Subject: Shelved service robot for day centres

Hello,

We equip day centres for older people. Their staff spend hours carrying cups, lunch boxes and small parcels from kitchen to tables. We need a small indoor service robot with shelves, on mecanum wheels so that it can sidestep between chairs. Someone loads it and picks a place on the screen; it drives there and waits. We expect to take 20 a year.

It has two trays, one above the other. Each carries 3 kg and takes a box of 180 x 280 mm, 130 mm tall. It should reach 0.5 m/s in any direction and work steadily for an hour between charges. The aisles allow 600 mm in width and depth, and nothing should stand above 1100 mm. Two people must lift it into a van, so 20 kg at most, empty.

Floors are hard and level. Cups will tip over, and a spill on the base must not reach the electrics. People will lean on a tray's corner (100 N down) and slap the stop button (200 N). The stop must work without software. The robot must notice feet, table tops and stair edges, and we must be able to push it away with a flat battery.

Our software runs on our own 15.6 inch laptop, which is also the screen: 359 mm wide, 271 deep, 20 thick, on 4 mm feet. The lid reaches 233 mm above its hinge and opens to 135 degrees. It takes 19 V at up to 65 W, with power and USB on its right side.

The centres' caretakers have hand tools and a drill, so repairs should need no more. We can pay about 4,000 euros each, without the laptop. We assume you build in a general small-batch shop for metal, plastics and electronics, with the usual outside suppliers for castings, mouldings and coatings.

Regards

The designer's answer:

**What can tip it, and what it must push**

I budget 15 kg empty and 21 kg with both trays full. The robot is tall and narrow, so stability will decide more than strength. The loads are 100 N on a tray's corner, 200 N on the stop button, and a wheel hitting a floor joint, for which I take three times its static 80 N.

The first choice is three wheels or four. Within 600 mm, four would give a wider stance, but a rigid frame on four mecanum wheels leaves one light on any uneven floor, so it needs springing. It also needs a fourth motor, belt, driver board and set of rollers. At 4,000 euros I take three, which always stand. They sit 240 mm from the middle at 120 degrees. The price is a support triangle whose sides lie only 120 mm from the middle, so the battery goes low and forward and the trays sit centred on the frame.

The trays' holders overhang the rear wheels' line by 78.5 mm. I estimate the centre of mass 126 mm ahead of that line, so lifting the front wheel takes 15 x 9.81 x 126 / 78.5 = 236 N on a rear corner. The stop button is struck downward at a point inside the triangle, so a slap can't tip the robot.

**Three driven wheels**

With 45 degree rollers, the worst direction asks a rim speed of 1.41 times the travel speed: 0.71 m/s. A 300 rpm gearmotor in line with an 85 mm wheel would give 1.34 m/s, nearly double, and its gearbox would carry the overhung wheel. I put the motor above the floor plate instead, and drive down through a 9 mm HTD 3M belt on 32 and 60 teeth. That gives 160 rpm, and 0.6 x 1.875 x 0.95 = 1.07 N m at the wheel.

Starting at 0.6 m/s² takes 21 x 0.6 = 13 N, and I allow 12 N for friction. The busiest wheel then needs 25 x 0.0425 x 1.41 / 3 = 0.5 N m, half of what its motor can give and just under the 0.55 N m that its driver board lets through.

An 8 mm stainless shaft runs in two bought pillow blocks 51 mm apart. The floor contact wanders 12.5 mm to each side of the wheel's middle, so over a floor joint the wheel loads the outer block with up to 240 x 113.5 / 51 = 534 N. The shaft bends most in that block: 240 x 62.5 / 50.3 = 298 MPa, before any side thrust, if the bearing's race lends no help. Unhardened 420 steel yields at about 345 MPa, so the margin is thin. The bar must therefore be bought quenched and tempered to a 600 MPa yield, twice the 298; the parts list doesn't say so yet. The shaft is turned, milled for its key and ground on its seats.

Each wheel has nine turned polyurethane rollers between two star plates with tabs folded 45 degrees. The plates are laser-cut, 2.5 mm thick, and a floor joint puts an estimated 170 MPa into their teeth, so they are S355 steel and not aluminium. An acetal core and a keyed aluminium hub complete the wheel.

**A base that stays dry**

A 4 mm aluminium plate, laser-cut and tapped, carries everything. Round it stand six flat 3 mm ABS panels. A moulded shell would look smoother, but twenty a year can't pay for its tool; laser-cut sheet needs none. Printed cleats and a laser-cut deck join the panels with cement.

Spills land on top. Four lids screw down on a one-piece foam gasket, squeezed from 3 mm to 2. It lies under every lid edge and fills the posts' slots, but for the room that the leads need in two of them. Hoods with a drip lip stand over the scanner's slots, and a clear cover protects the controller.

For an hour's work I count 72 W for the laptop through its converter, 11 W for logic and sensors, and 38 W for three motors at 1 A: 121 W. A 12.8 V, 12 Ah pack holds 154 Wh, so about 1.25 hours.

**A frame that a caretaker can repair**

Welded tube would be stiff, but needs a jig and can't be repaired with hand tools. I use 20 mm slotted aluminium profile, sawn and tapped, with bought die-cast corner brackets. Three posts stand on each side. Spring pins through the posts set each bar's height, so nobody measures it during assembly. Above the base, the near bars lie 8, 15 and 22 mm higher than the far ones. The trays' arms are level with the far bars, so printed bearers of two heights lift the trays to the near bars' tops.

A hand on a rear corner bends an arm with 100 x 133.5 = 13.4 N m at the near bar. One end screw shouldn't carry that, so a 3 mm side plate on each side ties the arms to both bars. The trays are 3 mm ABS, vacuum-formed, because forty a year don't justify an injection mould. They lie loose in printed corner blocks and lift out for washing.

**The shelf under the laptop**

The laptop stands on a folded 2 mm aluminium shelf, whose nose carries the stop button 151 mm ahead of the far bar's face. A slap gives 200 x 0.151 = 30 N m. Three windows leave only 80 mm of top sheet there, and flat it would see some 570 MPa. With 20 mm flanges folded down at the sides it sees about 50 MPa. Printed clamps hold the laptop's front edge.

**Seeing and stopping**

A laser scanner looks out 195 mm above the floor. Three range sensors at 110 mm watch for stair edges and low obstacles, and two in the stop button's pod, at 749 mm, watch for table tops.

The stop button breaks the supply to all the drive relays' coils, with no software between. Each motor then falls across a 6.8 ohm resistor and brakes itself. For pushing by hand, a four-pole toggle opens those brake loops with or without a battery, and its fourth pole keeps the drives from starting.

**Leads, assembly and service**

The laptop's power and USB leads climb in the front slot of the right far post, under a snap-in cover; the stop wires and the upper sensors' lead climb the left one. Outside the laptop, no lead crosses a moving joint.

Assembly starts with blocks, motors, belts and shafts on the bottom plate, then electrics, posts and lid bars. Cleats, deck and panels close the base; feet, wheels, gasket and lids follow. The tray holders are built on the bench and lowered onto their pins, then come top bars, shelf and laptop. For service the front or the rear lid comes off. The fuses are under the controller's cover, and the battery is stood on end to pass the front opening, with the lower tray lifted out.

**Check against the brief**

- Payload: 3 kg a tray is under a third of the hand's 100 N, which puts 13,400 / 710 = 19 MPa into an arm, where 6063-T6 yields at 170; to be tested.
- Box: met for 180 x 280 x 130 mm. The tray's flat floor is about 206 x 322 mm. The tightest height is 145 mm over the upper tray's rim.
- Speed: by calculation 0.50 m/s in the worst direction, with no margin; to be tested. But the sensors together cover only 60 degrees to each side of straight ahead, so it may travel by itself only there. Full sideways travel is missed; it turns first. More range sensors at both heights and a second scanner at the rear must close the ring; their places, leads and sockets have still to be worked out.
- One hour: to be tested.
- Size: met against 600 x 600 x 1100 mm: 498 mm wide, 519 deep over the rear foot and 1000 high; some 525 deep with the lid fully back.
- Mass: met on the 15 kg budget and 0.2 kg for the three feet; fasteners may bring it to about 17, of the 20 allowed.
- Hand on a tray: no tipping, 236 N against 100; the strength of the printed blocks and bearers is to be tested.
- Slap on the stop: no tipping. The roots of the shelf's rear bend reliefs may take a slight set; to be tested, once their stress is worked out and the 3 mm reliefs widened if it passes yield.
- Stop without software: provided for in the circuit; to be tested on the first boards.
- Spills, and seeing feet, tables and stairs: to be tested. First the lead openings in two posts' slots, which can let a spill into the base, must be plugged round the leads.
- Pushing with a flat battery: possible with the release up, against some 12 N of friction; to be tested. With the brakes on, a brisk push could tip it: the resistors must go above 6.8 ohm, as far as the stopping distance allows.
- Repairs with hand tools: met for lids, electrics, wheels and the frame above the base; missed for the panels, which are cemented and can't be changed singly. They must be screwed on over a foam strip instead, with the deck's edge and the cleats made thick enough to hold the screws; the spill test then has to cover that joint.
- Laptop: met for size, and the lid opens to its 135 degrees. Missed for its sockets: the model has them on the robot's right, which is the left of anyone facing the screen. The plugs must move to the other side and the leads in the two far posts change places, with the shelf's cable tie; their routes have still to be worked out. The converter's 19 V x 3.4 A = 65 W just covers its draw; the heat in the closed base is to be tested.
- Price: not costed. Three drives, stock profile, flat panels and no injection moulds serve it.

The main weakness is a level push: at 15 kg, about 24 N at the top of the frame lifts a wheel, while the drives could push 3 x 1.07 / (1.41 x 0.0425) = 54 N at rated torque alone, before friction. The controller therefore stops at 22 N of thrust, counted without the drives' own friction so that a laden start doesn't trip it. That is software still to be written. A person's push has no such limit, and the same 24 N would go on to tip it over. So three fixed feet stand between the wheels, 240 mm out and 5 mm clear of the floor. They are printed, in yellow so that people see them, and two screws hold each under the bottom plate. The tipping lines then lie 240 x cos 30° = 208 mm from the middle: tipping it over takes 15 x 9.81 x 208 / 732 = 42 N, less about a tenth for the lean before a foot lands, and it still fits 600 mm. A harder push still tips it, and at the screen's edge, 1000 mm up, 15 x 9.81 x 208 / 1000 = 31 N less that tenth is enough. This stays open: more weight must go low in the base, and you must tell us how hard people push. With the whole laden robot on one foot, 206 N at 65 mm gives 13.4 N m, or 13 MPa in the printed nylon. Without software, the driver boards' own current limits hold each wheel to 0.55 N m. In the weakest direction that leaves 3 x 0.55 / (1.41 x 0.0425) = 28 N for a laden start, which takes 25. If the robot is blocked, all three wheels can reach their limit at once and push with 4 x 0.55 / (1.41 x 0.0425) = 37 N, just under the 38 that tip it at the frame's top, but over the 28 at the screen's edge. The limits must therefore come down below 0.4 N m, with gentler starts. The current that gives this has to be measured on the first drives, and pushes tried, with the brakes on too. There is no holding brake, so it parks only on level floors. The feet clear the floor by 5 mm and the large pulleys by 12, so door sills are out.

The model that follows has neither the closed ring of sensors nor the screwed panels. I won't release it for your centres until it has both, the tipping is settled and the controller's thrust limit is written; mass, price and running time then have to be worked out again.

design.py (build123d, millimetres) builds the pieces and their assembly, and ends with product, the parts list, where each made piece names the folder of its shop programs. Its other words: bodies: what moves as one, the first standing still; joins: how the copies of a body hold; joints: a tree, each at 0 in the pose drawn; stops: copies that meet at the end of a range; couples: gears, screws, belts and cables; rolls: how it runs on the floor; cables: drawn only; order: each copy with the way it comes from, and how far; show: about six seconds of the product at work; along: threaded on before the wire is fixed; carries: the load of its use; yearly: how many are made in a year; spec: the ratings, loads, sizes and flows of such a product; drives: what moves each axis; tools: tool points with their payload. Part 1 of 4:

FILE: design.py
"""Tray-carrying service robot on three mecanum wheels. It drives screen first.

Sizes and places are in the robot's own frame, with y ahead and x to its right; it stands turned by HEADING, facing -y.
"""

import math
from collections import defaultdict

from build123d import *


UP, DOWN = (Align.CENTER, Align.CENTER, Align.MIN), (Align.CENTER, Align.CENTER, Align.MAX)
SIDES, HEADING = (1, -1), 180

# ---- Threads and standard parts ----
PITCH = {2.5: 0.45, 3: 0.5, 4: 0.7, 5: 0.8}
CLEAR = {2.5: 2.9, 3: 3.4, 4: 4.5, 5: 5.5}  # ISO 273, medium
SINK = 2.24  # ISO 10642: head over thread
BUTTON = {3: (5.7, 1.65, 2), 4: (7.6, 2.2, 2.5), 5: (9.5, 2.75, 3)}  # ISO 7380: head, height, key
SOCKET = {2.5: (4.5, 2), 4: (7, 3)}  # ISO 4762: head, key
CLINCH_HOLE, CLINCH_D, CLINCH_H, CLINCH_SHANK = 5.4, 7.9, 2, 0.9  # M4 clinch nut
LOCK_NUT = {3: (5.5, 2.4, 4), 4: (7, 3.2, 5)}  # ISO 10511: across flats, hexagon, height
INSERT_D, INSERT_L = 4, 6  # M3 heat-set insert
NUT_L, NUT_W, NUT_B, NUT_NECK = 10, 5.8, 3.1, 1.3  # hammer nut for slot 6
LEAD_IN, HEAD_SEAT_D = 0.3, 7.5  # HEAD_SEAT_D: counterbore for an M4 socket head

# ---- Wheels ----
WHEEL_D, WHEEL_W, WHEEL_OUT = 85, 49, 240  # WHEEL_OUT: from the robot's middle
AXLE_Z = WHEEL_D / 2
DRIVES = {"front": 90, "left": 210, "right": 330}
ROLLERS, ROLLER_SLANT, ROLLER_CIRCLE = 9, 45, 34
ROLLER_L, ROLLER_D, ROLLER_END_D = 35.5, WHEEL_D - 2 * ROLLER_CIRCLE, 13
ROLLER_BORE = 6.8  # the polyurethane stretches over its bushes and grips them
BUSH_D, BUSH_L, BUSH_FLANGE_D, BUSH_FLANGE_T, BUSH_PLAY = 7, 15, 11, 1, 0.06
SLEEVE_BORE, SLEEVE_D, SLEEVE_L = 3.2, 5, 38  # the roller's axle, clamped between two tabs; it leaves 0.5 of end play
ROLLER_STUD_L = 56  # M3; its ends and nuts stay 1.5 mm inside the wheel's circle
STAR_T, STAR_D, STAR_TOOTH_ROOT, STAR_TOOTH_TIP, STAR_RELIEF = 2.5, 60, -20, 1, 2.6  # root in degrees
TAB_W, TAB_END_R, TAB_IN = 8, 3.6, SLEEVE_L / 2  # TAB_IN: from the roller's middle
WHEEL_BOLTS, WHEEL_PCD = 4, 39
CORE_D, CORE_L, CORE_EDGE = 47, WHEEL_W - 2 * STAR_T, 0.5
BOSS_D, BOSS_PLAY, BOSS_L, HUB_FLANGE_T, HUB_BORE_L, HUB_RECESS_D = 26, 0.1, WHEEL_W - 0.2, 6, 30, 18
KEY_W, KEY_L, KEY_SEAT, KEYWAY_TO, KEY_FROM_END = 3, 16, 1.8, 6.4, 15  # DIN 6885 A 3 x 3
WASHER_BORE, END_WASHER_D, END_WASHER_T = 4.3, 15, 1.5

# ---- Wheel shafts, pillow blocks, belts and motors; lengths along a shaft count from the robot's middle ----
SHAFT_D, HUB_BORE, SHAFT_PLAY = 8, 10, 0.01  # both seats are ground to g6
COLLAR_D, SHAFT_FLAT, SHAFT_FLAT_L, SHAFT_TAP = 12.5, 0.5, 10, 10
NECK_D, NECK_L = 7.5, 6  # it keeps the set screws' burrs clear of the bearings
BLOCK_D, BLOCK_T, BLOCK_H, BLOCK_BOLTS, BLOCK_EDGE = 28, 16, 15.5, 40, 0.5
FOOT_W, FOOT_T, FOOT_LEDGE = 51, 7, 0.5
BLOCK_GROOVE_W, BLOCK_GROOVE, BLOCK_SEAM = 3, 1.5, 0.4
BEARING_D, SEAL_D, RACE_D = 19, 16.5, 12.5
BEARING_W, SEAL_W, SEAL_GAP = 12, 11, 0.05
RACE_OUT, RACE_SCREW = 5, (3, 3)  # the inner race stands out of the housing and carries two set screws
INNER_BLOCK, OUTER_BLOCK = 139, 190
RACE_END = BLOCK_T / 2 + RACE_OUT
RACE_SCREW_AT = RACE_END - RACE_OUT / 2
SHAFT_START, COLLAR_START, COLLAR_END = INNER_BLOCK - RACE_END, OUTER_BLOCK + RACE_END, WHEEL_OUT - WHEEL_W / 2 - HUB_FLANGE_T
SHAFT_END = COLLAR_END + HUB_BORE_L - 0.5
BELT_PITCH, BELT_TEETH, BELT_W = 3, 100, 9  # HTD 3M
BELT_BACK, BELT_LAND, BELT_TOOTH = 0.8, 0.38, [(0.35, 1.15), (0.8, 0.7), (0.95, 0)]
WHEEL_TEETH, MOTOR_TEETH = 60, 32
PULLEY_FLANGE_T, PULLEY_GROOVE_W, PULLEY_GROOVE = 1.5, 2, 1.28
PULLEY_AT, PULLEY_W, PULLEY_D, PULLEY_HUB_D, PULLEY_HUB_L, PULLEY_SCREW = 167, 20, 61, 28, 7.5, (5, 10)  # the wheel's pulley
PINION_W, PINION_D, PINION_SCREW = 13, 35, (4, 5)  # the motor's pulley has no hub, so that its belt runs close to the gearbox
PULLEY_START = PULLEY_AT - PULLEY_W / 2 - PULLEY_HUB_L
SET_SCREW_AT = PULLEY_START + PULLEY_HUB_L / 2
BELT_CENTRES = 79.88  # for 100 teeth round 60 and 32
MOTOR_FACE, MOTOR_D, GEARBOX_L, CAN_L, ENCODER_L = 154, 36, 33, 57, 14
BELT_AT = MOTOR_FACE + 10  # where the gearbox's radial load is rated
MOTOR_BOSS_D, MOTOR_BOSS_H, MOTOR_PCD, MOTOR_TAP = 22, 2.5, 28, 7
MOTOR_SHAFT_D, MOTOR_SHAFT_L, MOTOR_FLAT, MOTOR_FLAT_L, MOTOR_SOCKET = 8, 20, 1, 15, 7
MOTOR_NM, MOTOR_PEAK_NM, MOTOR_RPM, BELT_YIELD, VOLTS, MOTOR_AMPS = 0.6, 0.9, 300, 0.95, 12.8, 2.9
MOUNT_T, MOUNT_W, MOUNT_BOLTS, MOUNT_H, MOUNT_EAR, MOUNT_NOTCH = 3, 62, 50, 60, 12, 40
MOUNT_FOOT, MOUNT_FOOT_BOLT, MOTOR_PLATE_H, TENSION = 42, 30, 40, 6

# ---- Base ----
LONG_FACE, SHORT_FACE, PANEL_T, SHELL_LOW, SHELL_TOP = 260, 178, 3, 55, 227
LONG_OUT = (LONG_FACE + 2 * SHORT_FACE) / (2 * math.sqrt(3))
SHORT_OUT = (2 * LONG_FACE + SHORT_FACE) / (2 * math.sqrt(3))
PLATE_Z, PLATE_T, SHELL_GAP = AXLE_Z + BLOCK_H, 4, 0.3
PLATE_TOP, LID_Z = PLATE_Z + PLATE_T, SHELL_TOP - PANEL_T
PROP_START, PROP_STEP, PROP_END, PROP_BOLTS = 116, 175, WHEEL_OUT + 10, (130, 162)  # the tipping feet, between the wheels; from the robot's middle
PROP_W, PROP_H, PROP_LEG, PROP_STRUT, PROP_SEAT, PROP_PANEL_GAP, PROP_FLOOR_GAP = 24, 20, 20, 15, 6, 1, 5
WINDOW_W, WINDOW_FROM, WINDOW_TO, WINDOW_R = 58, 148.5, 179.5, 3  # for pulley and belt
CLEAT_LEG, CLEAT_BACK, CLEAT_BOLT, CLEAT_WALL, CLEAT_FOOT = 18, 14.5, 10, 3, 10
LID_BOLTS, LID_TONGUE, POST_GAP = (-135, -45, 45, 135), 300, 1
GASKET_T, GASKET_SQUEEZE, GASKET_LAP = 3, 1, 7  # closed-cell foam under every edge of every lid and round the posts
GASKET_Z = LID_Z - GASKET_T + GASKET_SQUEEZE
DECK_T, DECK_RIM, DECK_BOLTS, SEAM_BOLT = 4, 14, 180, 7  # the frame under the gasket; SEAM_BOLT: from a seam to its screws
DECK_Z = GASKET_Z - DECK_T
LEAD_WAY, LEAD_WAY_L, LEAD_WAY_TURN = 4, 14, 45  # in the deck, from each far post's front slot to the front window
SERVICE_FACE, RELEASE_FACE = 30, 150  # the long panels that carry switch, socket and antenna, and the brake release
SWITCH_AT, SWITCH_HOLE, SWITCH_DEEP, SWITCH_TABS = (18, 95), 23, 25, 7
CHARGE_AT, CHARGE_HOLE, CHARGE_DEEP, CHARGE_TAGS = (-16, 95), 12.2, 18.5, 4
RELEASE_AT, RELEASE_HOLE, RELEASE_CASE, RELEASE_BUSH, RELEASE_NUT = (0, 103), 12.2, (40, 29, 20), 12, (12, 14, 2.5)
RELEASE_POLES, RELEASE_TABS, RELEASE_DEEP = 4, (10.5, 9.5), 28
RELEASE_PIVOT, RELEASE_BALL, RELEASE_LEVER, RELEASE_TIP, RELEASE_TILT = 7.8, 8.6, 19, 5, 10
ANTENNA_AT, ANTENNA_THREAD, ANTENNA_HOLE, ANTENNA_DEEP = (-100, 158), 6.35, 6.5, 10
CHARGE_NUT, ANTENNA_NUT, STOP_BUTTON_NUT = (12, 14, 4.3), (ANTENNA_THREAD, 8, 2), (16, 20, 4)  # thread, across flats, height
ANTENNA_OUT, ANTENNA_D, ANTENNA_L, ANTENNA_LEAN = 26, 10.5, 16, 13
SCANNER_Y, SCANNER_Z, SCANNER_W, SCANNER_BODY, SCANNER_HEAD_D, SCANNER_H, SCANNER_BEAM, SCANNER_BOLTS = 168, 165, 55.6, 23, 43, 41, 30, 43
SCAN_SLOT_H, SCAN_SLOT_END = 11, 6  # in the three front panels, too narrow for a finger
SCAN_SLOT_Y, SCAN_SLOT_AHEAD = SCANNER_Z + SCANNER_BEAM - SHELL_LOW, (LONG_FACE - SHORT_FACE) / 2
HOOD_OUT, HOOD_H, HOOD_LIP, HOOD_DROP = 8, 12, 2, 3  # over each slot
RANGER, RANGER_EYE, RANGER_PILOT, RANGER_BOLTS, RANGER_TAP, RANGER_SOCKETS = (36, 16, 10), 14, 1, 28, 6.5, 12  # the range sensors
RANGER_AT, RANGER_FACES = (0, 55), {"right": SERVICE_FACE, "front": DRIVES["front"], "left": RELEASE_FACE}  # those that watch the floor
SHEET_T, PERCH_W, PERCH_LEG, PERCH_BOLTS, PERCH_BOLT_DOWN = 2, 60, 30, 36, 18  # the scanner's bracket
BATTERY, BATTERY_AT, BATTERY_POLES = (68, 134, 76), (-70, 100), (24, 7)
CRADLE_WALL, CRADLE_FLOOR, CRADLE_H, CRADLE_PLAY, CRADLE_BOLTS = 2, 4, 20, 1, 110
STRAP_W, STRAP_T, STRAPS_APART = 20, 1.2, 70
BOARD_T, STANDOFF_H, STANDOFF_AF, STANDOFF_STUD, BOARD_HOLE, BOARD_R = 1.6, 8, 5.5, 6, 3.2, 3
BOARD_Z = PLATE_TOP + STANDOFF_H
CONTROLLER, CONTROLLER_AT = (80, 150), (76, 67)
CONTROLLER_HOLES = [(35 * s, y) for s in SIDES for y in (-70, 15, 70)]
SOCKETS = {"battery": (-31, 37), "switch": (-14, 67), "charge": (3, 67), "laptop": (3, 26), "scanner": (30, -50), "stop": (-33.5, 1), "release": (-35, 23.5),
           "left": (-16.5, -60.5), "front": (4, -60.5), "right": (24.5, -60.5), "usb": (41, -7), "antenna": (21, 49),
           "front floor": (-2, 17), "upper": (-2, 9.5), "left floor": (-8, -24), "right floor": (6.5, -24)}
POLES_APART = {"battery": 7.2, "switch": 5, "charge": 3.96, "laptop": 3.96, "stop": 2.5, "release": 2.5}
ROOF_T, ROOF_H, ROOF_LAP, ROOF_SKIRT, ROOF_SKIRT_AT, ROOF_WALL_GAP = 1.5, 50, 2, (60, 54), 70, 2.5  # the controller's cover
ROOF_Z, ROOF_HOLES = BOARD_Z + BOARD_T + ROOF_H, [CONTROLLER_HOLES[k] for k in (0, 1, 3, 5)]  # those that a driver reaches through the deck
CONVERTER, CONVERTER_AT, CONVERTER_BOLTS, CONVERTER_LUG, CONVERTER_LEADS = (40, 58, 22), (140, 12), 68, (10, 2), 12  # the laptop's supply
DRIVER, DRIVERS_AT = (44, 84), {"left": (-46, -112), "front": (0, -112), "right": (46, -112)}
DRIVER_HOLES = [(17.5 * s, 37.5 * t) for s in SIDES for t in SIDES]
DRIVER_FEED, DRIVER_OUT, DRIVER_RESISTOR, DRIVER_RELEASE = (0, 35), (0, -35), (-17.5, -6), (-17.5, -18)
RESISTORS_AT = {"left": (-50, -26), "front": (-17, -26), "right": (16, -26)}  # the bottom plate is their heat sink
RESISTOR, RESISTOR_BOLTS, RESISTOR_LUG, RESISTOR_TAGS = (15, 50, 15), (21.4, 39.7), (7, 2), 70

# ---- Frame, of 20 x 20 profile with slot 6 ----
PROFILE, SLOT, LIP, CAVITY, PROFILE_CORE, WEB, PROFILE_BORE, PROFILE_R, PROFILE_TAP = 20, 6.2, 1.6, 11, 7.8, 1.5, 4.2, 1.5, 15
HALF = PROFILE / 2
NEAR_SPAN, FAR_SPAN, CORNER_POST_X, CORNER_POST_TURN = 340, 327, 189, 30
NEAR_Y, FAR_Y, CORNER_POST_Y = -55, 20, -24
NEAR_Z, FAR_Z = [292 + 210 * k for k in range(3)], [284 + 203 * k for k in range(3)]  # the bars' undersides
FRAME_TOP, CAP_T = NEAR_Z[2] + PROFILE, 5
POST_L = FRAME_TOP - CAP_T - PLATE_TOP
GUSSET_OUT, GUSSET_DOWN, GUSSET_TIP, GUSSET_T, GUSSET_WEB, GUSSET_BAR_BOLT, GUSSET_POST_BOLT = 20, 30, 4, 4, 2.5, 12.5, 24
BAR_PLAY, LID_BAR_Z = 0.4, DECK_Z - PROFILE  # a bar is sawn that much shorter than its span
POST_DOWEL_D, POST_DOWEL_L, POST_DOWEL_OUT = 6, 10, 9.2  # two stand in the slots at each post's foot
STOP_PIN_D, STOP_PIN_L, STOP_PIN_WALL = 3, 16, 0.6  # ISO 8752: each gusset's tab comes to rest on one
TRAY_ARM_X, TOP_ARM_X = 106, 122
TOP_ARM_GAP, TOP_ARM_BOLT = NEAR_Z[2] - FAR_Z[2] - PROFILE, NEAR_Y - FAR_Y + HALF
SLOT_DEPTH = (PROFILE - PROFILE_CORE) / 2
JOINER_W, JOINER_T, JOINER_L, JOINER_BOLTS = 27, 4, 60, 20
SIDE_L, SIDE_T, SIDE_TOP_L, SIDE_BRIDGE, SIDE_PLAY, SIDE_BOLTS = 240, 3, 110, 13, 0.3, (-110, -60, 60, 110)  # the holders' side plates
BAR_WASHER = (5.3, 15, 1.2)  # ISO 7093 M5: it spans the slot's lips
COVER_Z, COVER_L = GASKET_Z + GASKET_T, 410

# ---- Trays ----
HOLDER_W, CORNER, CORNER_H, CORNER_R, CORNER_FLOOR = 246, 55, 20, 6, 4
HOLDER_L, TRAY_Y = 362, (NEAR_Y + FAR_Y) / 2  # centred on the frame, inside the wheels' triangle
HOLDER_REAR, HOLDER_FRONT = TRAY_Y - HOLDER_L / 2, TRAY_Y + HOLDER_L / 2
CORNER_BOLT = (HOLDER_W / 2 - TRAY_ARM_X, CORNER - HALF)  # from the block's outer corner
TRAY_INSET, TRAY_H, TRAY_T, TRAY_RIM, TRAY_DRAFT, TRAY_R, TRAY_RIM_R, TRAY_PLAY = 4, 19, 3, 6, 20, 18, 12, 0.8
TRAY_W, TRAY_L = HOLDER_W - 2 * TRAY_INSET, HOLDER_L - 2 * TRAY_INSET
TRAY_KG, HAND_N, TRAY_LIFT = 3, 100, 30
BEARER_W, PEDESTAL_W, PEDESTAL_BACK, SKIRT, SKIRT_T, SADDLE_PLAY = 238, 53, 2, 6, 3, 1
FENCE_H, FENCE_T, FENCE_R = 15.5, 2.5, 2  # between the saddles: a sloping wall under a rim, like the tray's
FENCE_D, PIP_D, PIP_H = 26, 4.2, 1.2
TRAY_ARM_L = NEAR_Y - HALF - HOLDER_REAR - PEDESTAL_BACK - SKIRT_T

# ---- Laptop and its stand ----
LAPTOP_X, LAPTOP_W, LAPTOP_H, LAPTOP_FEET, LAPTOP_FOOT_D = 8, 359, 20, 4, 14
LAPTOP_REAR, LAPTOP_D, LAPTOP_NOSE, LAPTOP_FEET_AT = -110, 271, 12, (120, 55, 250)
LAPTOP_Z, LAPTOP_BEVEL = FRAME_TOP + SHEET_T + LAPTOP_FEET, (5, 3)
HINGE_Y, HINGE_Z, HINGE_R, HINGE_IN, HINGE_OUT, HINGE_PIN_D, BARREL_R = 20, 29, 8, 155, 178, 5, 7
SCREEN_LID_FROM, SCREEN_LID_TO, SCREEN_LID_T, SCREEN_LID_CUT, OPEN_FURTHER = 8.5, 233.5, 8, (72, 13), 45
SCREEN, SCREEN_FROM = (344, 194, 1), 24
KEYS, KEY_PITCH, KEYBOARD_Y, TOUCHPAD, TOUCHPAD_AT = (18, 6), 18, 105, (105, 75), (30, 212)
PORTS, PORT_Z, USB_SHELL, BARREL_PLUG, PLUG_GRIP = {"Power plug": 165, "USB plug": 190}, 12, (8.3, 2.5, 6.5), (5.5, 10), 0.04  # in its right side
PLUG_W, PLUG_OUT, PLUG_UP, PLUG_DOWN = 12, 8, 4, 11
VENT_H, VENT_RIBS, VENT_RIB_W, VENT_SLANT, VENT_BAR = 12.5, 6, 6.5, 26.5, 1.6
LAPTOP_VENT, GRILLE_VENT = (153, 22.7, 5), (147, 21.9, 3.5)  # half width, pitch, sill
GRILLE_W, GRILLE_H, GRILLE_BEVEL, GRILLE_POD_W, GRILLE_SKEW = 346, 23, (8, 6.5), 23, 4  # GRILLE_SKEW: degrees by which a pod's crease rises outward
GRILLE_FACE = [(7, 0), (4.5, 2), (4.5, 17), (1, 20.5), (1, GRILLE_H)]  # depth and height: bevelled sill, louvres, overhanging lip
GRILLE_POD = [(3.5, 0), (3.5, 3.5), (0, 11), (0, GRILLE_H)]  # strip, sloping facet, upright band
GRILLE_CREASE = [(-1, 8.5), (4, 12), (-1, 17.5)]
GRILLE_FRONT, GRILLE_WALL, GRILLE_TIES, GRILLE_TIE_W, VENT_DEPTH = 8, 2, 55, 4, 25
GRILLE_Z = NEAR_Z[2] + 1
GRILLE_D = NEAR_Y - HALF - LAPTOP_REAR - 0.2
RAIL_X = 126
RAIL_L, TOP_ARM_L = NEAR_Y - HALF - LAPTOP_REAR + 2, FAR_Y - NEAR_Y + HALF
SHELF_W, SHELF_FRONT, SHELF_WINDOW, SHELF_WINDOWS, SHELF_SETBACK = 290, 199, (70, 140), 3, 3
SHELF_BOLTS, SHELF_WASHER, SHELF_SPACER_D = 268, (WASHER_BORE, 9, 0.8), 10  # beside the flanges, on both bars
BUMPER_T, BUMPER_BACK = 5, 40  # round the shelf's nose, which stays behind the shell's front
STOP_BUTTON_Y, STOP_BUTTON_HOLE, STOP_BUTTON_DEEP, STOP_BUTTON_TRAVEL = 181, 16.2, 34, 4  # it is struck downward, inside the wheels' triangle
STRIKE_N = 200
POD_H, POD_WALL, POD_FRONT_W, POD_CHEEK, POD_TURN, POD_R = 30, 3, 44, 44, 30, 4  # it lifts the stop button above the laptop and holds the upper sensors
POD_HALF, POD_BOLTS, POD_BOSS_D, POD_WAYS = SHELF_FRONT - STOP_BUTTON_Y, (20, -12), 9, (20, 18)  # POD_WAYS: holes in the shelf, under the button and each sensor
STOP_BUTTON_TABS = (4.4, 6.7)
CLAMP_W, CLAMP_L, CLAMP_H, CLAMP_TOE, CLAMP_PLAY, CLAMP_BOLT, CLAMP_PIP = 24, 32, 25, 12, 0.5, 19, (4, 1.8)
JAW_T, JAW_NOSE, JAW_BOLT, JAW_HEEL, JAW_HEEL_R, JAW_NUT_ROOF = 7, 15, 8.5, 27.5, 2, 4
PAD_D, PAD_T, PAD_SQUEEZE, PAD_SUNK, PAD_BACK = 10, 5, 0.6, 0.6, 8
PAD_Z = LAPTOP_FEET + LAPTOP_H + PAD_T - PAD_SQUEEZE
JAW_Z = PAD_Z - PAD_SUNK
SHELF_RISE = FRAME_TOP - FAR_Z[2] - PROFILE
FLANGE_H = SHELF_RISE - SHEET_T
TIE_W, TIE_T, TIE_Y, TIE_HOLE, TIE_EDGE, TIE_RUN, TIE_LOOP = 2.5, 1, 100, (6, 4), 4, 40, (7, 3.2)
LAPTOP_FRONT = LAPTOP_REAR + LAPTOP_D

# ---- Cables ----
BRAKE_LEAD_Z, FEED_Z, MOTOR_LEAD_Z, LOOM_Z = 92, 99, 148, 158  # heights at which they cross the base
DRIP_Z, ENTRY_Z = 92, (103, 110, 116)  # a lead that comes from above dips outside the controller's cover and rises to its socket
WIRE_D, SENSOR_LEAD_D = 1.6, 3
LAPTOP_LEAD_D = 3.5  # two lie side by side in a slot


def tan(degrees):
    return math.tan(math.radians(degrees))


def polar(radius, degrees):
    return Vector(radius, 0).rotate(Axis.Z, degrees)


def pitch_radius(teeth):
    return teeth * BELT_PITCH / (2 * math.pi)


def shell_corners(inset=0.0):
    """The six inside corners of the shell, each with the direction in which it points."""
    return [((Vector(SHORT_OUT, s * SHORT_FACE / 2) - polar(inset / math.cos(math.pi / 6), 30 * s)).rotate(Axis.Z, a), a + 30 * s) for a in DRIVES.values() for s in (-1, 1)]


def on_drives(*spots):
    """Spots given along and across one drive, for all three."""
    return [Vector(*spot).rotate(Axis.Z, a) for a in DRIVES.values() for spot in spots]


def posts(side):
    """The near, far and corner post of one side."""
    return [Pos(side * (NEAR_SPAN / 2 + HALF), NEAR_Y), Pos(side * (FAR_SPAN / 2 + HALF), FAR_Y), Pos(side * CORNER_POST_X, CORNER_POST_Y) * Rot(0, 0, -side * CORNER_POST_TURN)]


CLEAT_BOLTS = [corner - polar(CLEAT_BOLT, way) for corner, way in shell_corners()]
BLOCK_BOLTS_AT = on_drives(*[(r, s * BLOCK_BOLTS / 2) for r in (INNER_BLOCK, OUTER_BLOCK) for s in SIDES])
MOUNT_BOLTS_AT = on_drives(*[(MOTOR_FACE - MOUNT_FOOT_BOLT, s * MOUNT_BOLTS / 2) for s in SIDES])
PROP_BOLTS_AT = on_drives(*[(-r, 0) for r in PROP_BOLTS])  # each foot is opposite a wheel
CRADLE_BOLTS_AT = [Vector(*BATTERY_AT) + (0, s * CRADLE_BOLTS / 2) for s in SIDES]
CONVERTER_BOLTS_AT = [Vector(*CONVERTER_AT) + (0, s * CONVERTER_BOLTS / 2) for s in SIDES]
POST_DOWELS_AT = [(at * Pos(0, s * POST_DOWEL_OUT)).position for at in posts(1) + posts(-1) for s in SIDES]
STANDOFFS_AT = [Vector(*CONTROLLER_AT) + hole for hole in CONTROLLER_HOLES] + [Vector(*at) + hole for at in DRIVERS_AT.values() for hole in DRIVER_HOLES]
RESISTOR_LUGS = [Vector(*RESISTOR_BOLTS) * s / 2 for s in SIDES]
RESISTOR_BOLTS_AT = [lug + at for at in RESISTORS_AT.values() for lug in RESISTOR_LUGS]
REAR_SEAM, FRONT_SEAM = NEAR_Y + SEAM_BOLT, FAR_Y - SEAM_BOLT
DECK_BOLTS_AT = [Vector(s * DECK_BOLTS / 2, y) for s in SIDES for y in (NEAR_Y, FAR_Y)]
RIM_BOLTS = [a + (b - a) * k / n for a, b, n in zip(CLEAT_BOLTS, CLEAT_BOLTS[1:] + CLEAT_BOLTS[:1], (2, 3) * len(DRIVES)) for k in range(n)]  # near enough to keep the gasket squeezed
LID_SCREWS = {"rear": [at for at in RIM_BOLTS if at.Y < REAR_SEAM] + [Vector(x, NEAR_Y) for x in LID_BOLTS],
              "front": [at for at in RIM_BOLTS if at.Y > FRONT_SEAM] + [Vector(x, REAR_SEAM + SEAM_BOLT) for x in LID_BOLTS] + [Vector(s * LID_BOLTS[-1], FAR_Y) for s in SIDES],
              **{which: [max(RIM_BOLTS, key=lambda at: s * at.X), *[Vector(s * (LID_TONGUE / 2 + SEAM_BOLT), y) for y in (REAR_SEAM + SEAM_BOLT, FRONT_SEAM - SEAM_BOLT)]]
                 for which, s in zip(("right", "left"), SIDES)}}
DECK_INSERTS = [at for screws in LID_SCREWS.values() for at in screws]
RANGER_HOLES = [((0, 0), RANGER_EYE), *[((s * RANGER_BOLTS / 2, 0), CLEAR[3]) for s in SIDES]]
POD_CHEEKS = [Location(Plane(Vector(s * POD_FRONT_W / 2, POD_HALF, POD_H / 2) + polar(s * POD_CHEEK / 2, -s * POD_TURN), x_dir=polar(-1, -s * POD_TURN), z_dir=polar(1, 90 - s * POD_TURN)))
              * Pos(0, 0, -POD_WALL) for s in SIDES]  # on their inner faces: y points up and z out
POD_BOLTS_AT = [Vector(s * POD_BOLTS[0], POD_BOLTS[1]) for s in SIDES]


def blind_thread(d, depth):
    """The room of a tapped hole below z = 0: the thread, the tap drill beyond it and the drill's point."""
    core, drilled = (d - PITCH[d]) / 2, depth + 3 * PITCH[d]
    with BuildPart() as hole:
        with BuildSketch(Plane.XZ):
            Polygon((0, 0), (0, -drilled - core / tan(59)), (core, -drilled), (core, -depth), (d / 2, -depth), (d / 2, 0), align=None)
        revolve(axis=Axis.Z)
    return hole.part


def fold(t, width, angle, leaf):
    """A fold of radius t along x, which starts at y = 0 on sheet that lies from z = 0 to t and turns down, with the leaf beyond it."""
    with BuildPart() as folded:
        with BuildSketch(Plane.XZ):
            Rectangle(width, t, align=(Align.CENTER, Align.MIN))
        revolve(axis=Axis((0, 0, -t), (-1, 0, 0)), revolution_arc=angle)
        extrude(Pos(0, 0, -t) * Rot(-angle, 0, 0) * Pos(0, 0, t) * leaf, amount=t)
    return folded.part


def folded_sheet(t, base, folds):
    """A sheet piece from its flat base and its folds: place, width, angle and leaf."""
    with BuildPart() as sheet:
        extrude(base, amount=t)
        add([at * fold(t, width, angle, leaf) for at, width, angle, leaf in folds])
    return sheet.part


def ring(bore, outside, length):
    with BuildPart() as part:
        with BuildSketch():
            Circle(outside / 2)
            Circle(bore / 2, mode=Mode.SUBTRACT)
        extrude(amount=length)
    return part.part


# ---------------------------------------------------------------- Wheel


def make_roller():
    with BuildPart() as roller:
        with BuildSketch(Plane.XZ):
            with BuildLine():
                crown = ThreePointArc((ROLLER_END_D / 2, -ROLLER_L / 2), (ROLLER_D / 2, 0), (ROLLER_END_D / 2, ROLLER_L / 2))  # the nine crowns make up the wheel's circle
                Polyline(crown @ 0, (ROLLER_BORE / 2, -ROLLER_L / 2), (ROLLER_BORE / 2, ROLLER_L / 2), crown @ 1)
            make_face()
        revolve(axis=Axis.Z)
    return roller.part


def make_roller_bush():
    """Its flange lies on the roller's end, at z = 0, and takes the thrust."""
    with BuildPart() as bush:
        Cylinder(BUSH_FLANGE_D / 2, BUSH_FLANGE_T, align=UP)
        Cylinder(BUSH_D / 2, BUSH_L - BUSH_FLANGE_T, align=DOWN)
        chamfer(bush.edges().group_by(Axis.Z)[0], LEAD_IN)
        Hole((SLEEVE_D + BUSH_PLAY) / 2)
    return bush.part


def wheel_plate_sheet():
    """A star with a tab beside each tooth, folded square to its roller. The same plate serves both sides."""
    slant, corner = math.radians(ROLLER_SLANT), STAR_T * tan(ROLLER_SLANT / 2)
    start = (TAB_IN - CORE_L / 2 * math.cos(slant)) / math.sin(slant) - corner
    reach = (CORE_L / 2 - TAB_IN * math.cos(slant)) / math.sin(slant) - corner
    inner, outer = ROLLER_CIRCLE - TAB_W / 2, ROLLER_CIRCLE + TAB_W / 2
    with BuildSketch() as star:
        Circle(STAR_D / 2)
        with PolarLocations(0, ROLLERS):
            Polygon((0, 0), polar(STAR_D / 2, STAR_TOOTH_ROOT), (outer, STAR_TOOTH_TIP), (outer, start), (inner - STAR_RELIEF, start), align=None)
        with PolarLocations(0, ROLLERS):
            with Locations((inner - STAR_RELIEF / 2, start + STAR_RELIEF / 2)):
                SlotCenterToCenter(2 * STAR_RELIEF, STAR_RELIEF, rotation=90, mode=Mode.SUBTRACT)
        Circle(BOSS_D / 2 + BOSS_PLAY / 2, mode=Mode.SUBTRACT)
        with PolarLocations(WHEEL_PCD / 2, WHEEL_BOLTS):
            Circle(CLEAR[4] / 2, mode=Mode.SUBTRACT)
    with BuildSketch() as tab:
        with BuildLine():
            tip = ThreePointArc((TAB_END_R, reach), (0, reach + TAB_END_R), (-TAB_END_R, reach))
            Polyline(tip @ 1, (-TAB_W / 2, 0), (TAB_W / 2, 0), tip @ 0)
        make_face()
        with Locations((0, reach)):
            Circle(CLEAR[3] / 2, mode=Mode.SUBTRACT)
    return STAR_T, star.sketch, [(Rot(0, 0, 360 / ROLLERS * k) * Pos(ROLLER_CIRCLE, start), TAB_W, ROLLER_SLANT, tab.sketch) for k in range(ROLLERS)]


def make_wheel_plate():
    return folded_sheet(*wheel_plate_sheet())


def make_wheel_core():
    with BuildPart() as core:
        Cylinder(CORE_D / 2, CORE_L)
        Hole(BOSS_D / 2)
        chamfer(core.edges().filter_by(GeomType.CIRCLE), CORE_EDGE)
        with PolarLocations(WHEEL_PCD / 2, WHEEL_BOLTS):
            Hole(CLEAR[4] / 2)
    return core.part


def make_wheel_hub():
    top = HUB_FLANGE_T + BOSS_L
    with BuildPart() as hub:
        Cylinder(CORE_D / 2, HUB_FLANGE_T, align=UP)
        Cylinder((BOSS_D - BOSS_PLAY) / 2, top, align=UP)
        with Locations((0, 0, top)):
            CounterBoreHole(HUB_BORE / 2, HUB_RECESS_D / 2, top - HUB_BORE_L)
        ends = hub.edges().filter_by(GeomType.CIRCLE).group_by(Axis.Z)
        chamfer(ends[0] + ends[-1], LEAD_IN)
        Box(KEYWAY_TO, KEY_W, HUB_BORE_L, align=(Align.MIN, Align.CENTER, Align.MIN), mode=Mode.SUBTRACT)
        with PolarLocations(WHEEL_PCD / 2, WHEEL_BOLTS):
            Hole(4 / 2)
    return hub.part


# ---------------------------------------------------------------- Drive


def make_wheel_shaft():
    """Its z counts from the robot's middle."""
    with BuildPart() as shaft:
        with Locations((0, 0, SHAFT_START)):
            Cylinder((SHAFT_D - SHAFT_PLAY) / 2, COLLAR_START - SHAFT_START, align=UP)
        with Locations((0, 0, COLLAR_START)):
            Cylinder(COLLAR_D / 2, COLLAR_END - COLLAR_START, align=UP)
            Cylinder((HUB_BORE - SHAFT_PLAY) / 2, SHAFT_END - COLLAR_START, align=UP)
        ends = shaft.edges().filter_by(GeomType.CIRCLE).group_by(Axis.Z)
        chamfer(ends[0] + ends[-1], LEAD_IN)
        with Locations((0, 0, SET_SCREW_AT - NECK_L / 2)):
            add(ring(NECK_D, COLLAR_D, NECK_L), mode=Mode.SUBTRACT)
        with Locations((SHAFT_D - SHAFT_FLAT, 0, SET_SCREW_AT)):
            Box(SHAFT_D, SHAFT_D, SHAFT_FLAT_L, mode=Mode.SUBTRACT)  # for the pulley's set screw
        with BuildSketch(Plane.YZ.offset(HUB_BORE / 2 - KEY_SEAT)):
            with Locations((0, SHAFT_END - KEY_FROM_END)):
                SlotOverall(KEY_L, KEY_W, rotation=90)
        extrude(amount=KEY_W, mode=Mode.SUBTRACT)
        with Locations((0, 0, SHAFT_END)):
            add(blind_thread(4, SHAFT_TAP), mode=Mode.SUBTRACT)
        with Locations((0, 0, SHAFT_START)):
            Cone(1, 0, tan(60), align=UP, mode=Mode.SUBTRACT)  # centre hole
    return shaft.part


def block_arch(inset=0):
    with BuildSketch() as arch:
        Circle(BLOCK_D / 2 - inset)
        Rectangle(BLOCK_H, BLOCK_D - 2 * inset, align=(Align.MIN, Align.CENTER))
    return arch.sketch


def make_pillow_block():
    """The shaft runs along z and the foot faces +x. Two ribs run over the crown and down to the foot."""
    rib = (BLOCK_T - BLOCK_GROOVE_W) / 2
    with BuildPart() as block:
        for s in SIDES:
            extrude(Pos(0, 0, s * BLOCK_T / 2) * block_arch(), amount=-s * rib)
        faces = block.faces().sort_by(Axis.Z)
        chamfer([e for face in (faces[0], faces[-1]) for e in face.edges() if e.center().X < BLOCK_H - BLOCK_EDGE], BLOCK_EDGE)
        extrude(block_arch(BLOCK_GROOVE), amount=BLOCK_GROOVE_W / 2, both=True)
        with Locations((BLOCK_H, 0)):
            Box(FOOT_T, FOOT_W, BLOCK_T + 2 * FOOT_LEDGE, align=(Align.MAX, Align.CENTER, Align.CENTER))
        with BuildSketch(Plane.YZ):
            Rectangle(FOOT_W, 2 * BLOCK_T)
            Rectangle(BLOCK_D - 2 * BLOCK_SEAM, BLOCK_T - 2 * BLOCK_SEAM, mode=Mode.SUBTRACT)
        extrude(amount=BLOCK_SEAM, both=True, mode=Mode.SUBTRACT)  # the seam between crown and base, at the axle's height
        Hole(BEARING_D / 2)
        with Locations(*[Pos(BLOCK_H, s * BLOCK_BOLTS / 2) * Rot(0, 90, 0) for s in SIDES]):
            Cylinder(4 / 2, FOOT_T, align=DOWN, mode=Mode.SUBTRACT)
    return block.part


def make_block_outer_race():
    """It aligns itself in the housing; its seat is drawn straight."""
    with BuildPart() as race:
        Cylinder(BEARING_D / 2, BEARING_W)
        Hole(SEAL_D / 2)
    return race.part


def make_block_seals():
    """The two lip seals and the caged balls between them are drawn as one ring."""
    with BuildPart() as seals:
        Cylinder(SEAL_D / 2, SEAL_W)
        Hole(RACE_D / 2 + SEAL_GAP)
    return seals.part


def make_block_inner_race():
    with BuildPart() as race:
        with Locations((0, 0, RACE_END)):
            Cylinder(RACE_D / 2, RACE_END + BEARING_W / 2, align=DOWN)
        chamfer(race.edges().filter_by(GeomType.CIRCLE), LEAD_IN)
        Hole(SHAFT_D / 2)
        with Locations(*[Pos(0, 0, RACE_SCREW_AT) * Rot(0, 0, turn) * Rot(0, 90, 0) for turn in (0, 90)]):
            Cylinder(RACE_SCREW[0] / 2, RACE_D, align=UP, mode=Mode.SUBTRACT)
    return race.part


def motor_bracket_sheet():
    """The upright stands along x, about the motor's axis; the foot folds in under the motor."""
    with BuildSketch() as upright:
        with Locations((MOUNT_EAR, 0)):
            Rectangle(MOUNT_EAR + MOUNT_H - 2 * MOUNT_T, MOUNT_W, align=(Align.MAX, Align.CENTER))
        with Locations((MOUNT_EAR, 0)):
            SlotCenterToCenter(2 * MOUNT_EAR, MOUNT_NOTCH, mode=Mode.SUBTRACT)
        fillet(upright.vertices().group_by(Axis.X)[-1], 3)
        with GridLocations(0, MOUNT_BOLTS, 1, 2):
            SlotCenterToCenter(TENSION, CLEAR[4], mode=Mode.SUBTRACT)  # the motor's plate slides up to tension the belt
    with BuildSketch() as foot:
        Rectangle(MOUNT_W, MOUNT_FOOT - 2 * MOUNT_T, align=(Align.CENTER, Align.MIN))
        fillet(foot.vertices().group_by(Axis.Y)[-1], 3)
        with Locations(*[(s * MOUNT_BOLTS / 2, MOUNT_FOOT_BOLT - 2 * MOUNT_T) for s in SIDES]):
            Circle(CLEAR[4] / 2, mode=Mode.SUBTRACT)
    return MOUNT_T, upright.sketch, [(Pos(2 * MOUNT_T - MOUNT_H, 0) * Rot(0, 0, 90), MOUNT_W, 90, foot.sketch)]


def make_motor_bracket():
    return folded_sheet(*motor_bracket_sheet())


def make_motor_plate():
    with BuildPart() as plate:
        with BuildSketch():
            RectangleRounded(MOTOR_PLATE_H, MOUNT_W, 4)
            Circle(MOTOR_BOSS_D / 2 + 0.1, mode=Mode.SUBTRACT)  # pilots the gearbox's 22 mm boss
            with GridLocations(0, MOUNT_BOLTS, 1, 2):
                Circle(CLINCH_HOLE / 2, mode=Mode.SUBTRACT)
        extrude(amount=MOUNT_T)
        with Locations((0, 0, MOUNT_T)):
            with PolarLocations(MOTOR_PCD / 2, 4, 45):
                CounterSinkHole(CLEAR[3] / 2, SINK * 3 / 2, counter_sink_angle=90)
    return plate.part


def make_pulley(teeth, bore, width, flange_d, screw, hub_d=0, hub_l=0):
    """Its two set screws are in the hub, or between the flanges if it has none."""
    tip = pitch_radius(teeth) - BELT_LAND
    with BuildPart() as pulley:
        with BuildSketch(Plane.XY.offset(hub_l)):
            Circle(tip)
            with PolarLocations(tip, teeth):
                SlotOverall(2 * PULLEY_GROOVE, PULLEY_GROOVE_W, mode=Mode.SUBTRACT)
        extrude(amount=width)
        with Locations((0, 0, hub_l), (0, 0, hub_l + width - PULLEY_FLANGE_T)):
            Cylinder(flange_d / 2, PULLEY_FLANGE_T, align=UP)
        if hub_l:
            Cylinder(hub_d / 2, hub_l, align=UP)
        Hole(bore / 2)
        with Locations(*[Pos(0, 0, (hub_l or width) / 2) * Rot(0, 0, turn) * Rot(0, 90, 0) for turn in (0, 90)]):
            Cylinder(screw / 2, flange_d / 2, align=UP, mode=Mode.SUBTRACT)
    return pulley.part


def make_wheel_pulley():
    return make_pulley(WHEEL_TEETH, SHAFT_D, PULLEY_W, PULLEY_D, PULLEY_SCREW[0], PULLEY_HUB_D, PULLEY_HUB_L)


def make_motor_pulley():
    return make_pulley(MOTOR_TEETH, MOTOR_SHAFT_D, PINION_W, PINION_D, PINION_SCREW[0])


def make_belt():
    """The wheel's pulley is at the origin and the motor's along x."""
    r1, r2 = pitch_radius(WHEEL_TEETH), pitch_radius(MOTOR_TEETH)
    lean = math.degrees(math.asin((r1 - r2) / BELT_CENTRES))
    run, wrap = BELT_CENTRES * math.cos(math.radians(lean)), r1 * math.radians(90 + lean)
    far = Vector(BELT_CENTRES, 0)

    def upper(s, h):  # s along the pitch line from behind the large pulley, h outside it
        if s < wrap:
            return polar(r1 + h, 180 - math.degrees(s / r1))
        if s < wrap + run:
            return polar(r1 + h, 90 - lean) + polar(s - wrap, -lean)
        return far + polar(r2 + h, 90 - lean - math.degrees((s - wrap - run) / r2))

    flank = [(-u, depth) for u, depth in BELT_TOOTH[::-1]] + BELT_TOOTH
    teeth = [upper(k * BELT_PITCH + u, -BELT_LAND - depth) for k in range(BELT_TEETH // 2 + 1) for u, depth in flank][len(BELT_TOOTH):-len(BELT_TOOTH)]
    a, b = polar(r1 + BELT_BACK, 90 - lean), far + polar(r2 + BELT_BACK, 90 - lean)
    with BuildPart() as belt:
        with BuildSketch():
            with BuildLine():
                Line(a, b)
                ThreePointArc(b, far + (r2 + BELT_BACK, 0), (b.X, -b.Y))
                Line((b.X, -b.Y), (a.X, -a.Y))
                ThreePointArc((a.X, -a.Y), (-r1 - BELT_BACK, 0), a)
            make_face()
            Polygon(*[(p.X, -p.Y) for p in teeth], *teeth[::-1], align=None, mode=Mode.SUBTRACT)
        extrude(amount=BELT_W / 2, both=True)
    return belt.part


def make_gearbox():
    with BuildPart() as box:
        Cylinder(MOTOR_D / 2, GEARBOX_L, align=DOWN)
        chamfer(box.edges().filter_by(GeomType.CIRCLE), 0.4)
        with Locations((0, 0, -MOTOR_TAP - 1), (0, 0, 2 - GEARBOX_L)):
            add(ring(MOTOR_D - 0.8, MOTOR_D + 1, 0.5), mode=Mode.SUBTRACT)  # joints of front cover, ring gear and flange
        Cylinder(MOTOR_BOSS_D / 2, MOTOR_BOSS_H, align=UP)
        with PolarLocations(MOTOR_PCD / 2, 4, 45):
            Cylinder(3 / 2, MOTOR_TAP, align=DOWN, mode=Mode.SUBTRACT)
        Cylinder(MOTOR_SHAFT_D / 2 + 0.05, 2 * MOTOR_TAP, mode=Mode.SUBTRACT)
    return box.part


def make_motor():
    with BuildPart() as motor:
        with Locations((0, 0, -GEARBOX_L)):
            Cylinder(MOTOR_D / 2 - 0.1, CAN_L, align=DOWN)
        fillet(motor.edges().group_by(Axis.Z)[0], 1)
        with Locations((0, 0, -GEARBOX_L - 0.55 * CAN_L)):
            Cylinder(MOTOR_D / 2, 0.6 * CAN_L)  # flux ring
    return motor.part


def make_encoder():
    end = -GEARBOX_L - CAN_L - ENCODER_L
    with BuildPart() as encoder:
        with Locations((0, 0, end)):
            Cylinder(0.45 * MOTOR_D, ENCODER_L, align=UP)
        fillet(encoder.edges().group_by(Axis.Z)[0], 1.5)
        with Locations((-MOTOR_SOCKET, 0, end)):
            Box(7, 15, 4, align=DOWN)  # keyed six-way socket, for motor and encoder
    return encoder.part


def make_motor_shaft():
    with BuildPart() as shaft:
        with Locations((0, 0, -MOTOR_TAP)):
            Cylinder(MOTOR_SHAFT_D / 2, MOTOR_SHAFT_L + MOTOR_TAP, align=UP)
        chamfer(shaft.edges().group_by(Axis.Z)[-1], 0.4)
        with Locations((MOTOR_SHAFT_D - MOTOR_FLAT, 0, MOTOR_SHAFT_L)):
            Box(MOTOR_SHAFT_D, MOTOR_SHAFT_D, MOTOR_FLAT_L, align=DOWN, mode=Mode.SUBTRACT)
    return shaft.part

# ---------------------------------------------------------------- Base


def make_bottom_plate():
    with BuildPart() as plate:
        with BuildSketch() as outline:
            Polygon(*[corner for corner, _ in shell_corners(SHELL_GAP)], align=None)
            fillet(outline.vertices(), 3)
            with PolarLocations((WINDOW_FROM + WINDOW_TO) / 2, len(DRIVES), DRIVES["front"]):
                RectangleRounded(WINDOW_TO - WINDOW_FROM, WINDOW_W, WINDOW_R, mode=Mode.SUBTRACT)
            for spots, d in ((posts(1) + posts(-1), CLEAR[5]), (CLEAT_BOLTS, CLEAR[3]), (POST_DOWELS_AT, POST_DOWEL_D),
                             (MOUNT_BOLTS_AT + CRADLE_BOLTS_AT + CONVERTER_BOLTS_AT + PROP_BOLTS_AT, 4), (STANDOFFS_AT + RESISTOR_BOLTS_AT, 3)):
                with Locations(*spots):
                    Circle(d / 2, mode=Mode.SUBTRACT)
        extrude(amount=PLATE_T)
        with Locations(*[at + (0, 0, PLATE_T) for at in BLOCK_BOLTS_AT]):
            CounterSinkHole(CLEAR[4] / 2, SINK * 4 / 2, counter_sink_angle=90)
    return plate.part


def make_tipping_foot():
    """Its x counts from the robot's middle and its z from the bottom plate's underside. It steps down to pass under a panel."""
    under, sole, heel = SHELL_LOW - PLATE_Z - PROP_PANEL_GAP, PROP_FLOOR_GAP - PLATE_Z, PROP_END - PROP_LEG
    with BuildPart() as foot:
        with BuildSketch(Plane.XZ):
            Polygon((0, 0), (PROP_STEP, 0), (PROP_STEP, under), (2 * PROP_END, under), (2 * PROP_END, sole), (heel, sole),
                    (heel, -PROP_H - PROP_STRUT), (heel - PROP_STRUT, -PROP_H), (0, -PROP_H), align=None)
        extrude(amount=PROP_W, both=True)
        with BuildSketch():
            with Locations(((PROP_START + PROP_END) / 2, 0)):
                SlotOverall(PROP_END - PROP_START, PROP_W)
        extrude(amount=PLATE_Z, both=True, mode=Mode.INTERSECT)
        chamfer(foot.edges().group_by(Axis.Z)[0], 2)
        with Locations(*[(x, 0, -PROP_SEAT) for x in PROP_BOLTS]):
            Hole(CLEAR[4] / 2)
            Cylinder(BUTTON[4][0] / 2 + 0.5, PROP_H, align=DOWN, mode=Mode.SUBTRACT)
    return foot.part


def make_panel(width, holes=(), slot=None):
    """slot: the middle of the scanner's slot, along the panel. A range sensor looks out under it."""
    with BuildPart() as panel:
        with BuildSketch():
            Rectangle(width, SHELL_TOP - SHELL_LOW, align=(Align.CENTER, Align.MIN))
            if slot is not None:
                holes = [*holes, *[(Vector(*RANGER_AT) + at, d) for at, d in RANGER_HOLES]]
                with Locations((slot, SCAN_SLOT_Y)):
                    RectangleRounded(SHORT_FACE - 2 * SCAN_SLOT_END, SCAN_SLOT_H, PANEL_T, mode=Mode.SUBTRACT)
            for at, d in holes:
                with Locations(at):
                    Circle(d / 2, mode=Mode.SUBTRACT)
        extrude(amount=PANEL_T)
    return panel.part


def make_long_panel():
    return make_panel(LONG_FACE)


def make_slotted_panel():
    return make_panel(LONG_FACE, [(RELEASE_AT, RELEASE_HOLE)], -SCAN_SLOT_AHEAD)


def make_service_panel():
    return make_panel(LONG_FACE, [(SWITCH_AT, SWITCH_HOLE), (CHARGE_AT, CHARGE_HOLE), (ANTENNA_AT, ANTENNA_HOLE)], SCAN_SLOT_AHEAD)


def make_short_panel():
    return make_panel(SHORT_FACE)


def make_scanner_panel():
    height = SCANNER_Z - SHELL_LOW
    return make_panel(SHORT_FACE, [((s * PERCH_BOLTS / 2, height - PERCH_BOLT_DOWN), CLEAR[4]) for s in SIDES], 0)


def make_slot_hood():
    """Its back lies on the panel, at z = 0. Its lip, level with the slot's upper edge, lets a spill drip clear of slot, switches and sensor."""
    with BuildPart() as hood:
        with BuildSketch(Plane.YZ) as section:
            Polygon((HOOD_DROP, 0), (HOOD_H, 0), (HOOD_LIP, HOOD_OUT), (0, HOOD_OUT), align=None)
            fillet(section.vertices().group_by(Axis.Y)[-1], 0.5)
        extrude(amount=SHORT_FACE / 2, both=True)
    return hood.part


def make_corner_cleat():
    """An angle on a solid foot. Its edge stands in a corner of the shell and points to +x; its waist lets the scanner's beam pass."""
    low, high = (SCANNER_Z + SCANNER_BEAM - PLATE_TOP + s * SCAN_SLOT_H / 2 for s in (-1, 1))
    leg, height = polar(CLEAT_LEG, 120), DECK_Z - PLATE_TOP
    heel = Vector(-CLEAT_BACK, leg.Y - (CLEAT_BACK + leg.X) * tan(30))
    throat = Vector(-CLEAT_WALL / math.cos(math.pi / 6), 0)
    with BuildPart() as cleat:
        with BuildSketch() as section:
            Polygon((0, 0), leg, heel, (heel.X, -heel.Y), (leg.X, -leg.Y), align=None)
            fillet(section.vertices(), 1.5)
        extrude(amount=height)
        with BuildSketch(Plane.XY.offset(CLEAT_FOOT)) as pocket:
            Polygon(throat, throat + polar(2 * CLEAT_LEG, 120), throat + polar(2 * CLEAT_LEG, -120), align=None)
            fillet(pocket.vertices().sort_by(Axis.X)[-1], 2 * CLEAT_WALL)
        extrude(amount=height, mode=Mode.SUBTRACT)
        with BuildSketch(Plane.XZ):
            waist, slope = SCAN_SLOT_END, CLEAT_LEG + 1 - SCAN_SLOT_END
            Polygon((waist, low), (waist + slope, low - slope), (waist + slope, high + slope), (waist, high), align=None)
        revolve(axis=Axis.Z, mode=Mode.SUBTRACT)
        with Locations((-CLEAT_BOLT, 0)):
            Cylinder(INSERT_D / 2, INSERT_L + 1.5, align=UP, mode=Mode.SUBTRACT)
    return cleat.part


def deck_outline(inset):
    """A rim along the six panels, a strip on each lid bar and a pad round each side's posts."""
    with BuildSketch() as windows:
        Polygon(*[corner for corner, _ in shell_corners(DECK_RIM)], align=None)
        for y, wide in ((REAR_SEAM, DECK_RIM + 2 * SEAM_BOLT), (FAR_Y, DECK_RIM)):
            with Locations((0, y)):
                Rectangle(2 * LONG_FACE, wide, mode=Mode.SUBTRACT)
        with Locations(*[(s * (LID_TONGUE - GASKET_LAP), TRAY_Y) for s in SIDES]):
            Rectangle(LID_TONGUE, FAR_Y - NEAR_Y + PROFILE + 2 * GASKET_LAP, mode=Mode.SUBTRACT)
        fillet(windows.vertices(), 3)
    with BuildSketch() as outline:
        Polygon(*[corner for corner, _ in shell_corners(inset)], align=None)
        add(windows.sketch, mode=Mode.SUBTRACT)
    return outline.sketch


def make_deck():
    """It lies on the cleats and the lid bars, and an unbroken bead of cement joins it to the panels: the gap round the lids has a tight floor."""
    with BuildPart() as deck:
        with BuildSketch():
            add(deck_outline(0))
            with Locations(*posts(1), *posts(-1)):
                RectangleRounded(PROFILE + 2 * SHELL_GAP, PROFILE + 2 * SHELL_GAP, PROFILE_R, mode=Mode.SUBTRACT)
            with Locations(*[posts(side)[1] * Pos(0, HALF) * Rot(0, 0, side * LEAD_WAY_TURN) * Pos(0, -LEAD_WAY) for side in SIDES]):
                Rectangle(LEAD_WAY, LEAD_WAY + LEAD_WAY_L, align=(Align.CENTER, Align.MIN), mode=Mode.SUBTRACT)  # a plug passes the window, and its lead slips sideways into the slot
            with Locations(*DECK_INSERTS):
                Circle(INSERT_D / 2, mode=Mode.SUBTRACT)
        extrude(amount=DECK_T, dir=(0, 0, 1))
        with Locations(*[at + (0, 0, DECK_T) for at in DECK_BOLTS_AT]):
            CounterSinkHole(CLEAR[3] / 2, SINK * 3 / 2, counter_sink_angle=90)
    return deck.part


def side_lid_room(gap):
    """What the right lid covers, wider by gap: it rests on both bars, and fills in round the three posts."""
    inner, near, far = LID_TONGUE / 2 - gap, NEAR_SPAN / 2 + HALF, FAR_SPAN / 2 + HALF
    rear, front = NEAR_Y - HALF - gap, FAR_Y + HALF + gap
    with BuildSketch() as room:
        Polygon((inner, REAR_SEAM - gap), (near, REAR_SEAM - gap), (near, rear), (LONG_FACE, rear), (LONG_FACE, front), (far, front), (far, FRONT_SEAM + gap), (inner, FRONT_SEAM + gap), align=None)
    return room.sketch


def make_lid(which):
    """The front and rear lids slide out under the trays, and together they open the deck's three windows."""
    with BuildPart() as lid:
        with BuildSketch():
            if which in ("front", "rear"):
                with Locations((0, REAR_SEAM - SHELL_GAP * (which == "rear"))):
                    Rectangle(2 * LONG_FACE, LONG_FACE, align=(Align.CENTER, Align.MAX if which == "rear" else Align.MIN))
                add(side_lid_room(SHELL_GAP), mode=Mode.SUBTRACT)
                mirror(side_lid_room(SHELL_GAP), about=Plane.YZ, mode=Mode.SUBTRACT)
            elif which == "right":
                add(side_lid_room(0))
            else:
                mirror(side_lid_room(0), about=Plane.YZ)
            Polygon(*[corner for corner, _ in shell_corners(SHELL_GAP)], align=None, mode=Mode.INTERSECT)
            with Locations(*posts(1), *posts(-1)):
                Rectangle(PROFILE + 2 * POST_GAP, PROFILE + 2 * POST_GAP, mode=Mode.SUBTRACT)
        extrude(amount=PANEL_T, dir=(0, 0, 1))
        with Locations(*[at + (0, 0, PANEL_T) for at in LID_SCREWS[which]]):
            CounterSinkHole(CLEAR[3] / 2, SINK * 3 / 2, counter_sink_angle=90)
    return lid.part


def make_rear_lid():
    return make_lid("rear")


def make_front_lid():
    return make_lid("front")


def make_right_lid():
    return make_lid("right")


def make_left_lid():
    return make_lid("left")


def make_lid_gasket():
    """It covers the whole deck in one piece and fills the posts' slots. The deck's inserts stand up through it and set its squeeze."""
    post = Face(profile_section().face().outer_wire())
    with BuildPart() as gasket:
        with BuildSketch():
            add(deck_outline(SHELL_GAP))
            with Locations(*posts(1), *posts(-1)):
                add(post, mode=Mode.SUBTRACT)
            with Locations(*[posts(side)[1] * Pos(0, HALF - LIP) for side in SIDES]):
                Rectangle(CAVITY, SLOT_DEPTH - LIP, align=(Align.CENTER, Align.MAX), mode=Mode.SUBTRACT)  # for the cables, behind the slot's cover
            with Locations(*DECK_INSERTS):
                Circle(CLEAR[4] / 2, mode=Mode.SUBTRACT)
        extrude(amount=GASKET_T, dir=(0, 0, 1))
    return gasket.part


def controller_cover_sheet():
    """A clear roof over the board, with a skirt that hangs between the board's corner and the service panel."""
    wide, deep = ROOF_SKIRT
    skirt = Pos(-Vector(*CONTROLLER_AT)) * Rot(0, 0, SERVICE_FACE - 90) * Pos(-ROOF_SKIRT_AT, LONG_OUT - ROOF_WALL_GAP - 2 * ROOF_T)
    with BuildSketch() as roof:
        RectangleRounded(*[size + 2 * ROOF_LAP for size in CONTROLLER], BOARD_R + ROOF_LAP)
        with Locations(skirt):
            Rectangle(wide, wide, align=(Align.CENTER, Align.MAX))
            Rectangle(wide, wide, align=(Align.CENTER, Align.MIN), mode=Mode.SUBTRACT)
        with Locations(*ROOF_HOLES):
            Circle(CLEAR[3] / 2, mode=Mode.SUBTRACT)
    with BuildSketch() as leaf:
        Rectangle(wide, deep, align=(Align.CENTER, Align.MIN))
        fillet(leaf.vertices().group_by(Axis.Y)[-1], 4)
    return ROOF_T, roof.sketch, [(skirt, wide, 90, leaf.sketch)]


def make_controller_cover():
    return folded_sheet(*controller_cover_sheet())


def scanner_bracket_sheet():
    start = SHORT_OUT - SCANNER_Y - 2 * SHEET_T
    with BuildSketch() as perch:
        with Locations((0, start)):
            Rectangle(PERCH_W, start + PERCH_W / 2, align=(Align.CENTER, Align.MAX))
        fillet(perch.vertices().group_by(Axis.Y)[0], 4)
        with GridLocations(SCANNER_BOLTS, SCANNER_BOLTS, 2, 2):
            Circle(CLEAR[2.5] / 2, mode=Mode.SUBTRACT)
    with BuildSketch() as leg:
        Rectangle(PERCH_W, PERCH_LEG - 2 * SHEET_T, align=(Align.CENTER, Align.MIN))
        fillet(leg.vertices().group_by(Axis.Y)[-1], 4)
        with Locations(*[(s * PERCH_BOLTS / 2, PERCH_BOLT_DOWN - 2 * SHEET_T) for s in SIDES]):
            Circle(CLINCH_HOLE / 2, mode=Mode.SUBTRACT)
    return SHEET_T, perch.sketch, [(Pos(0, start), PERCH_W, 90, leg.sketch)]


def make_scanner_bracket():
    return folded_sheet(*scanner_bracket_sheet())
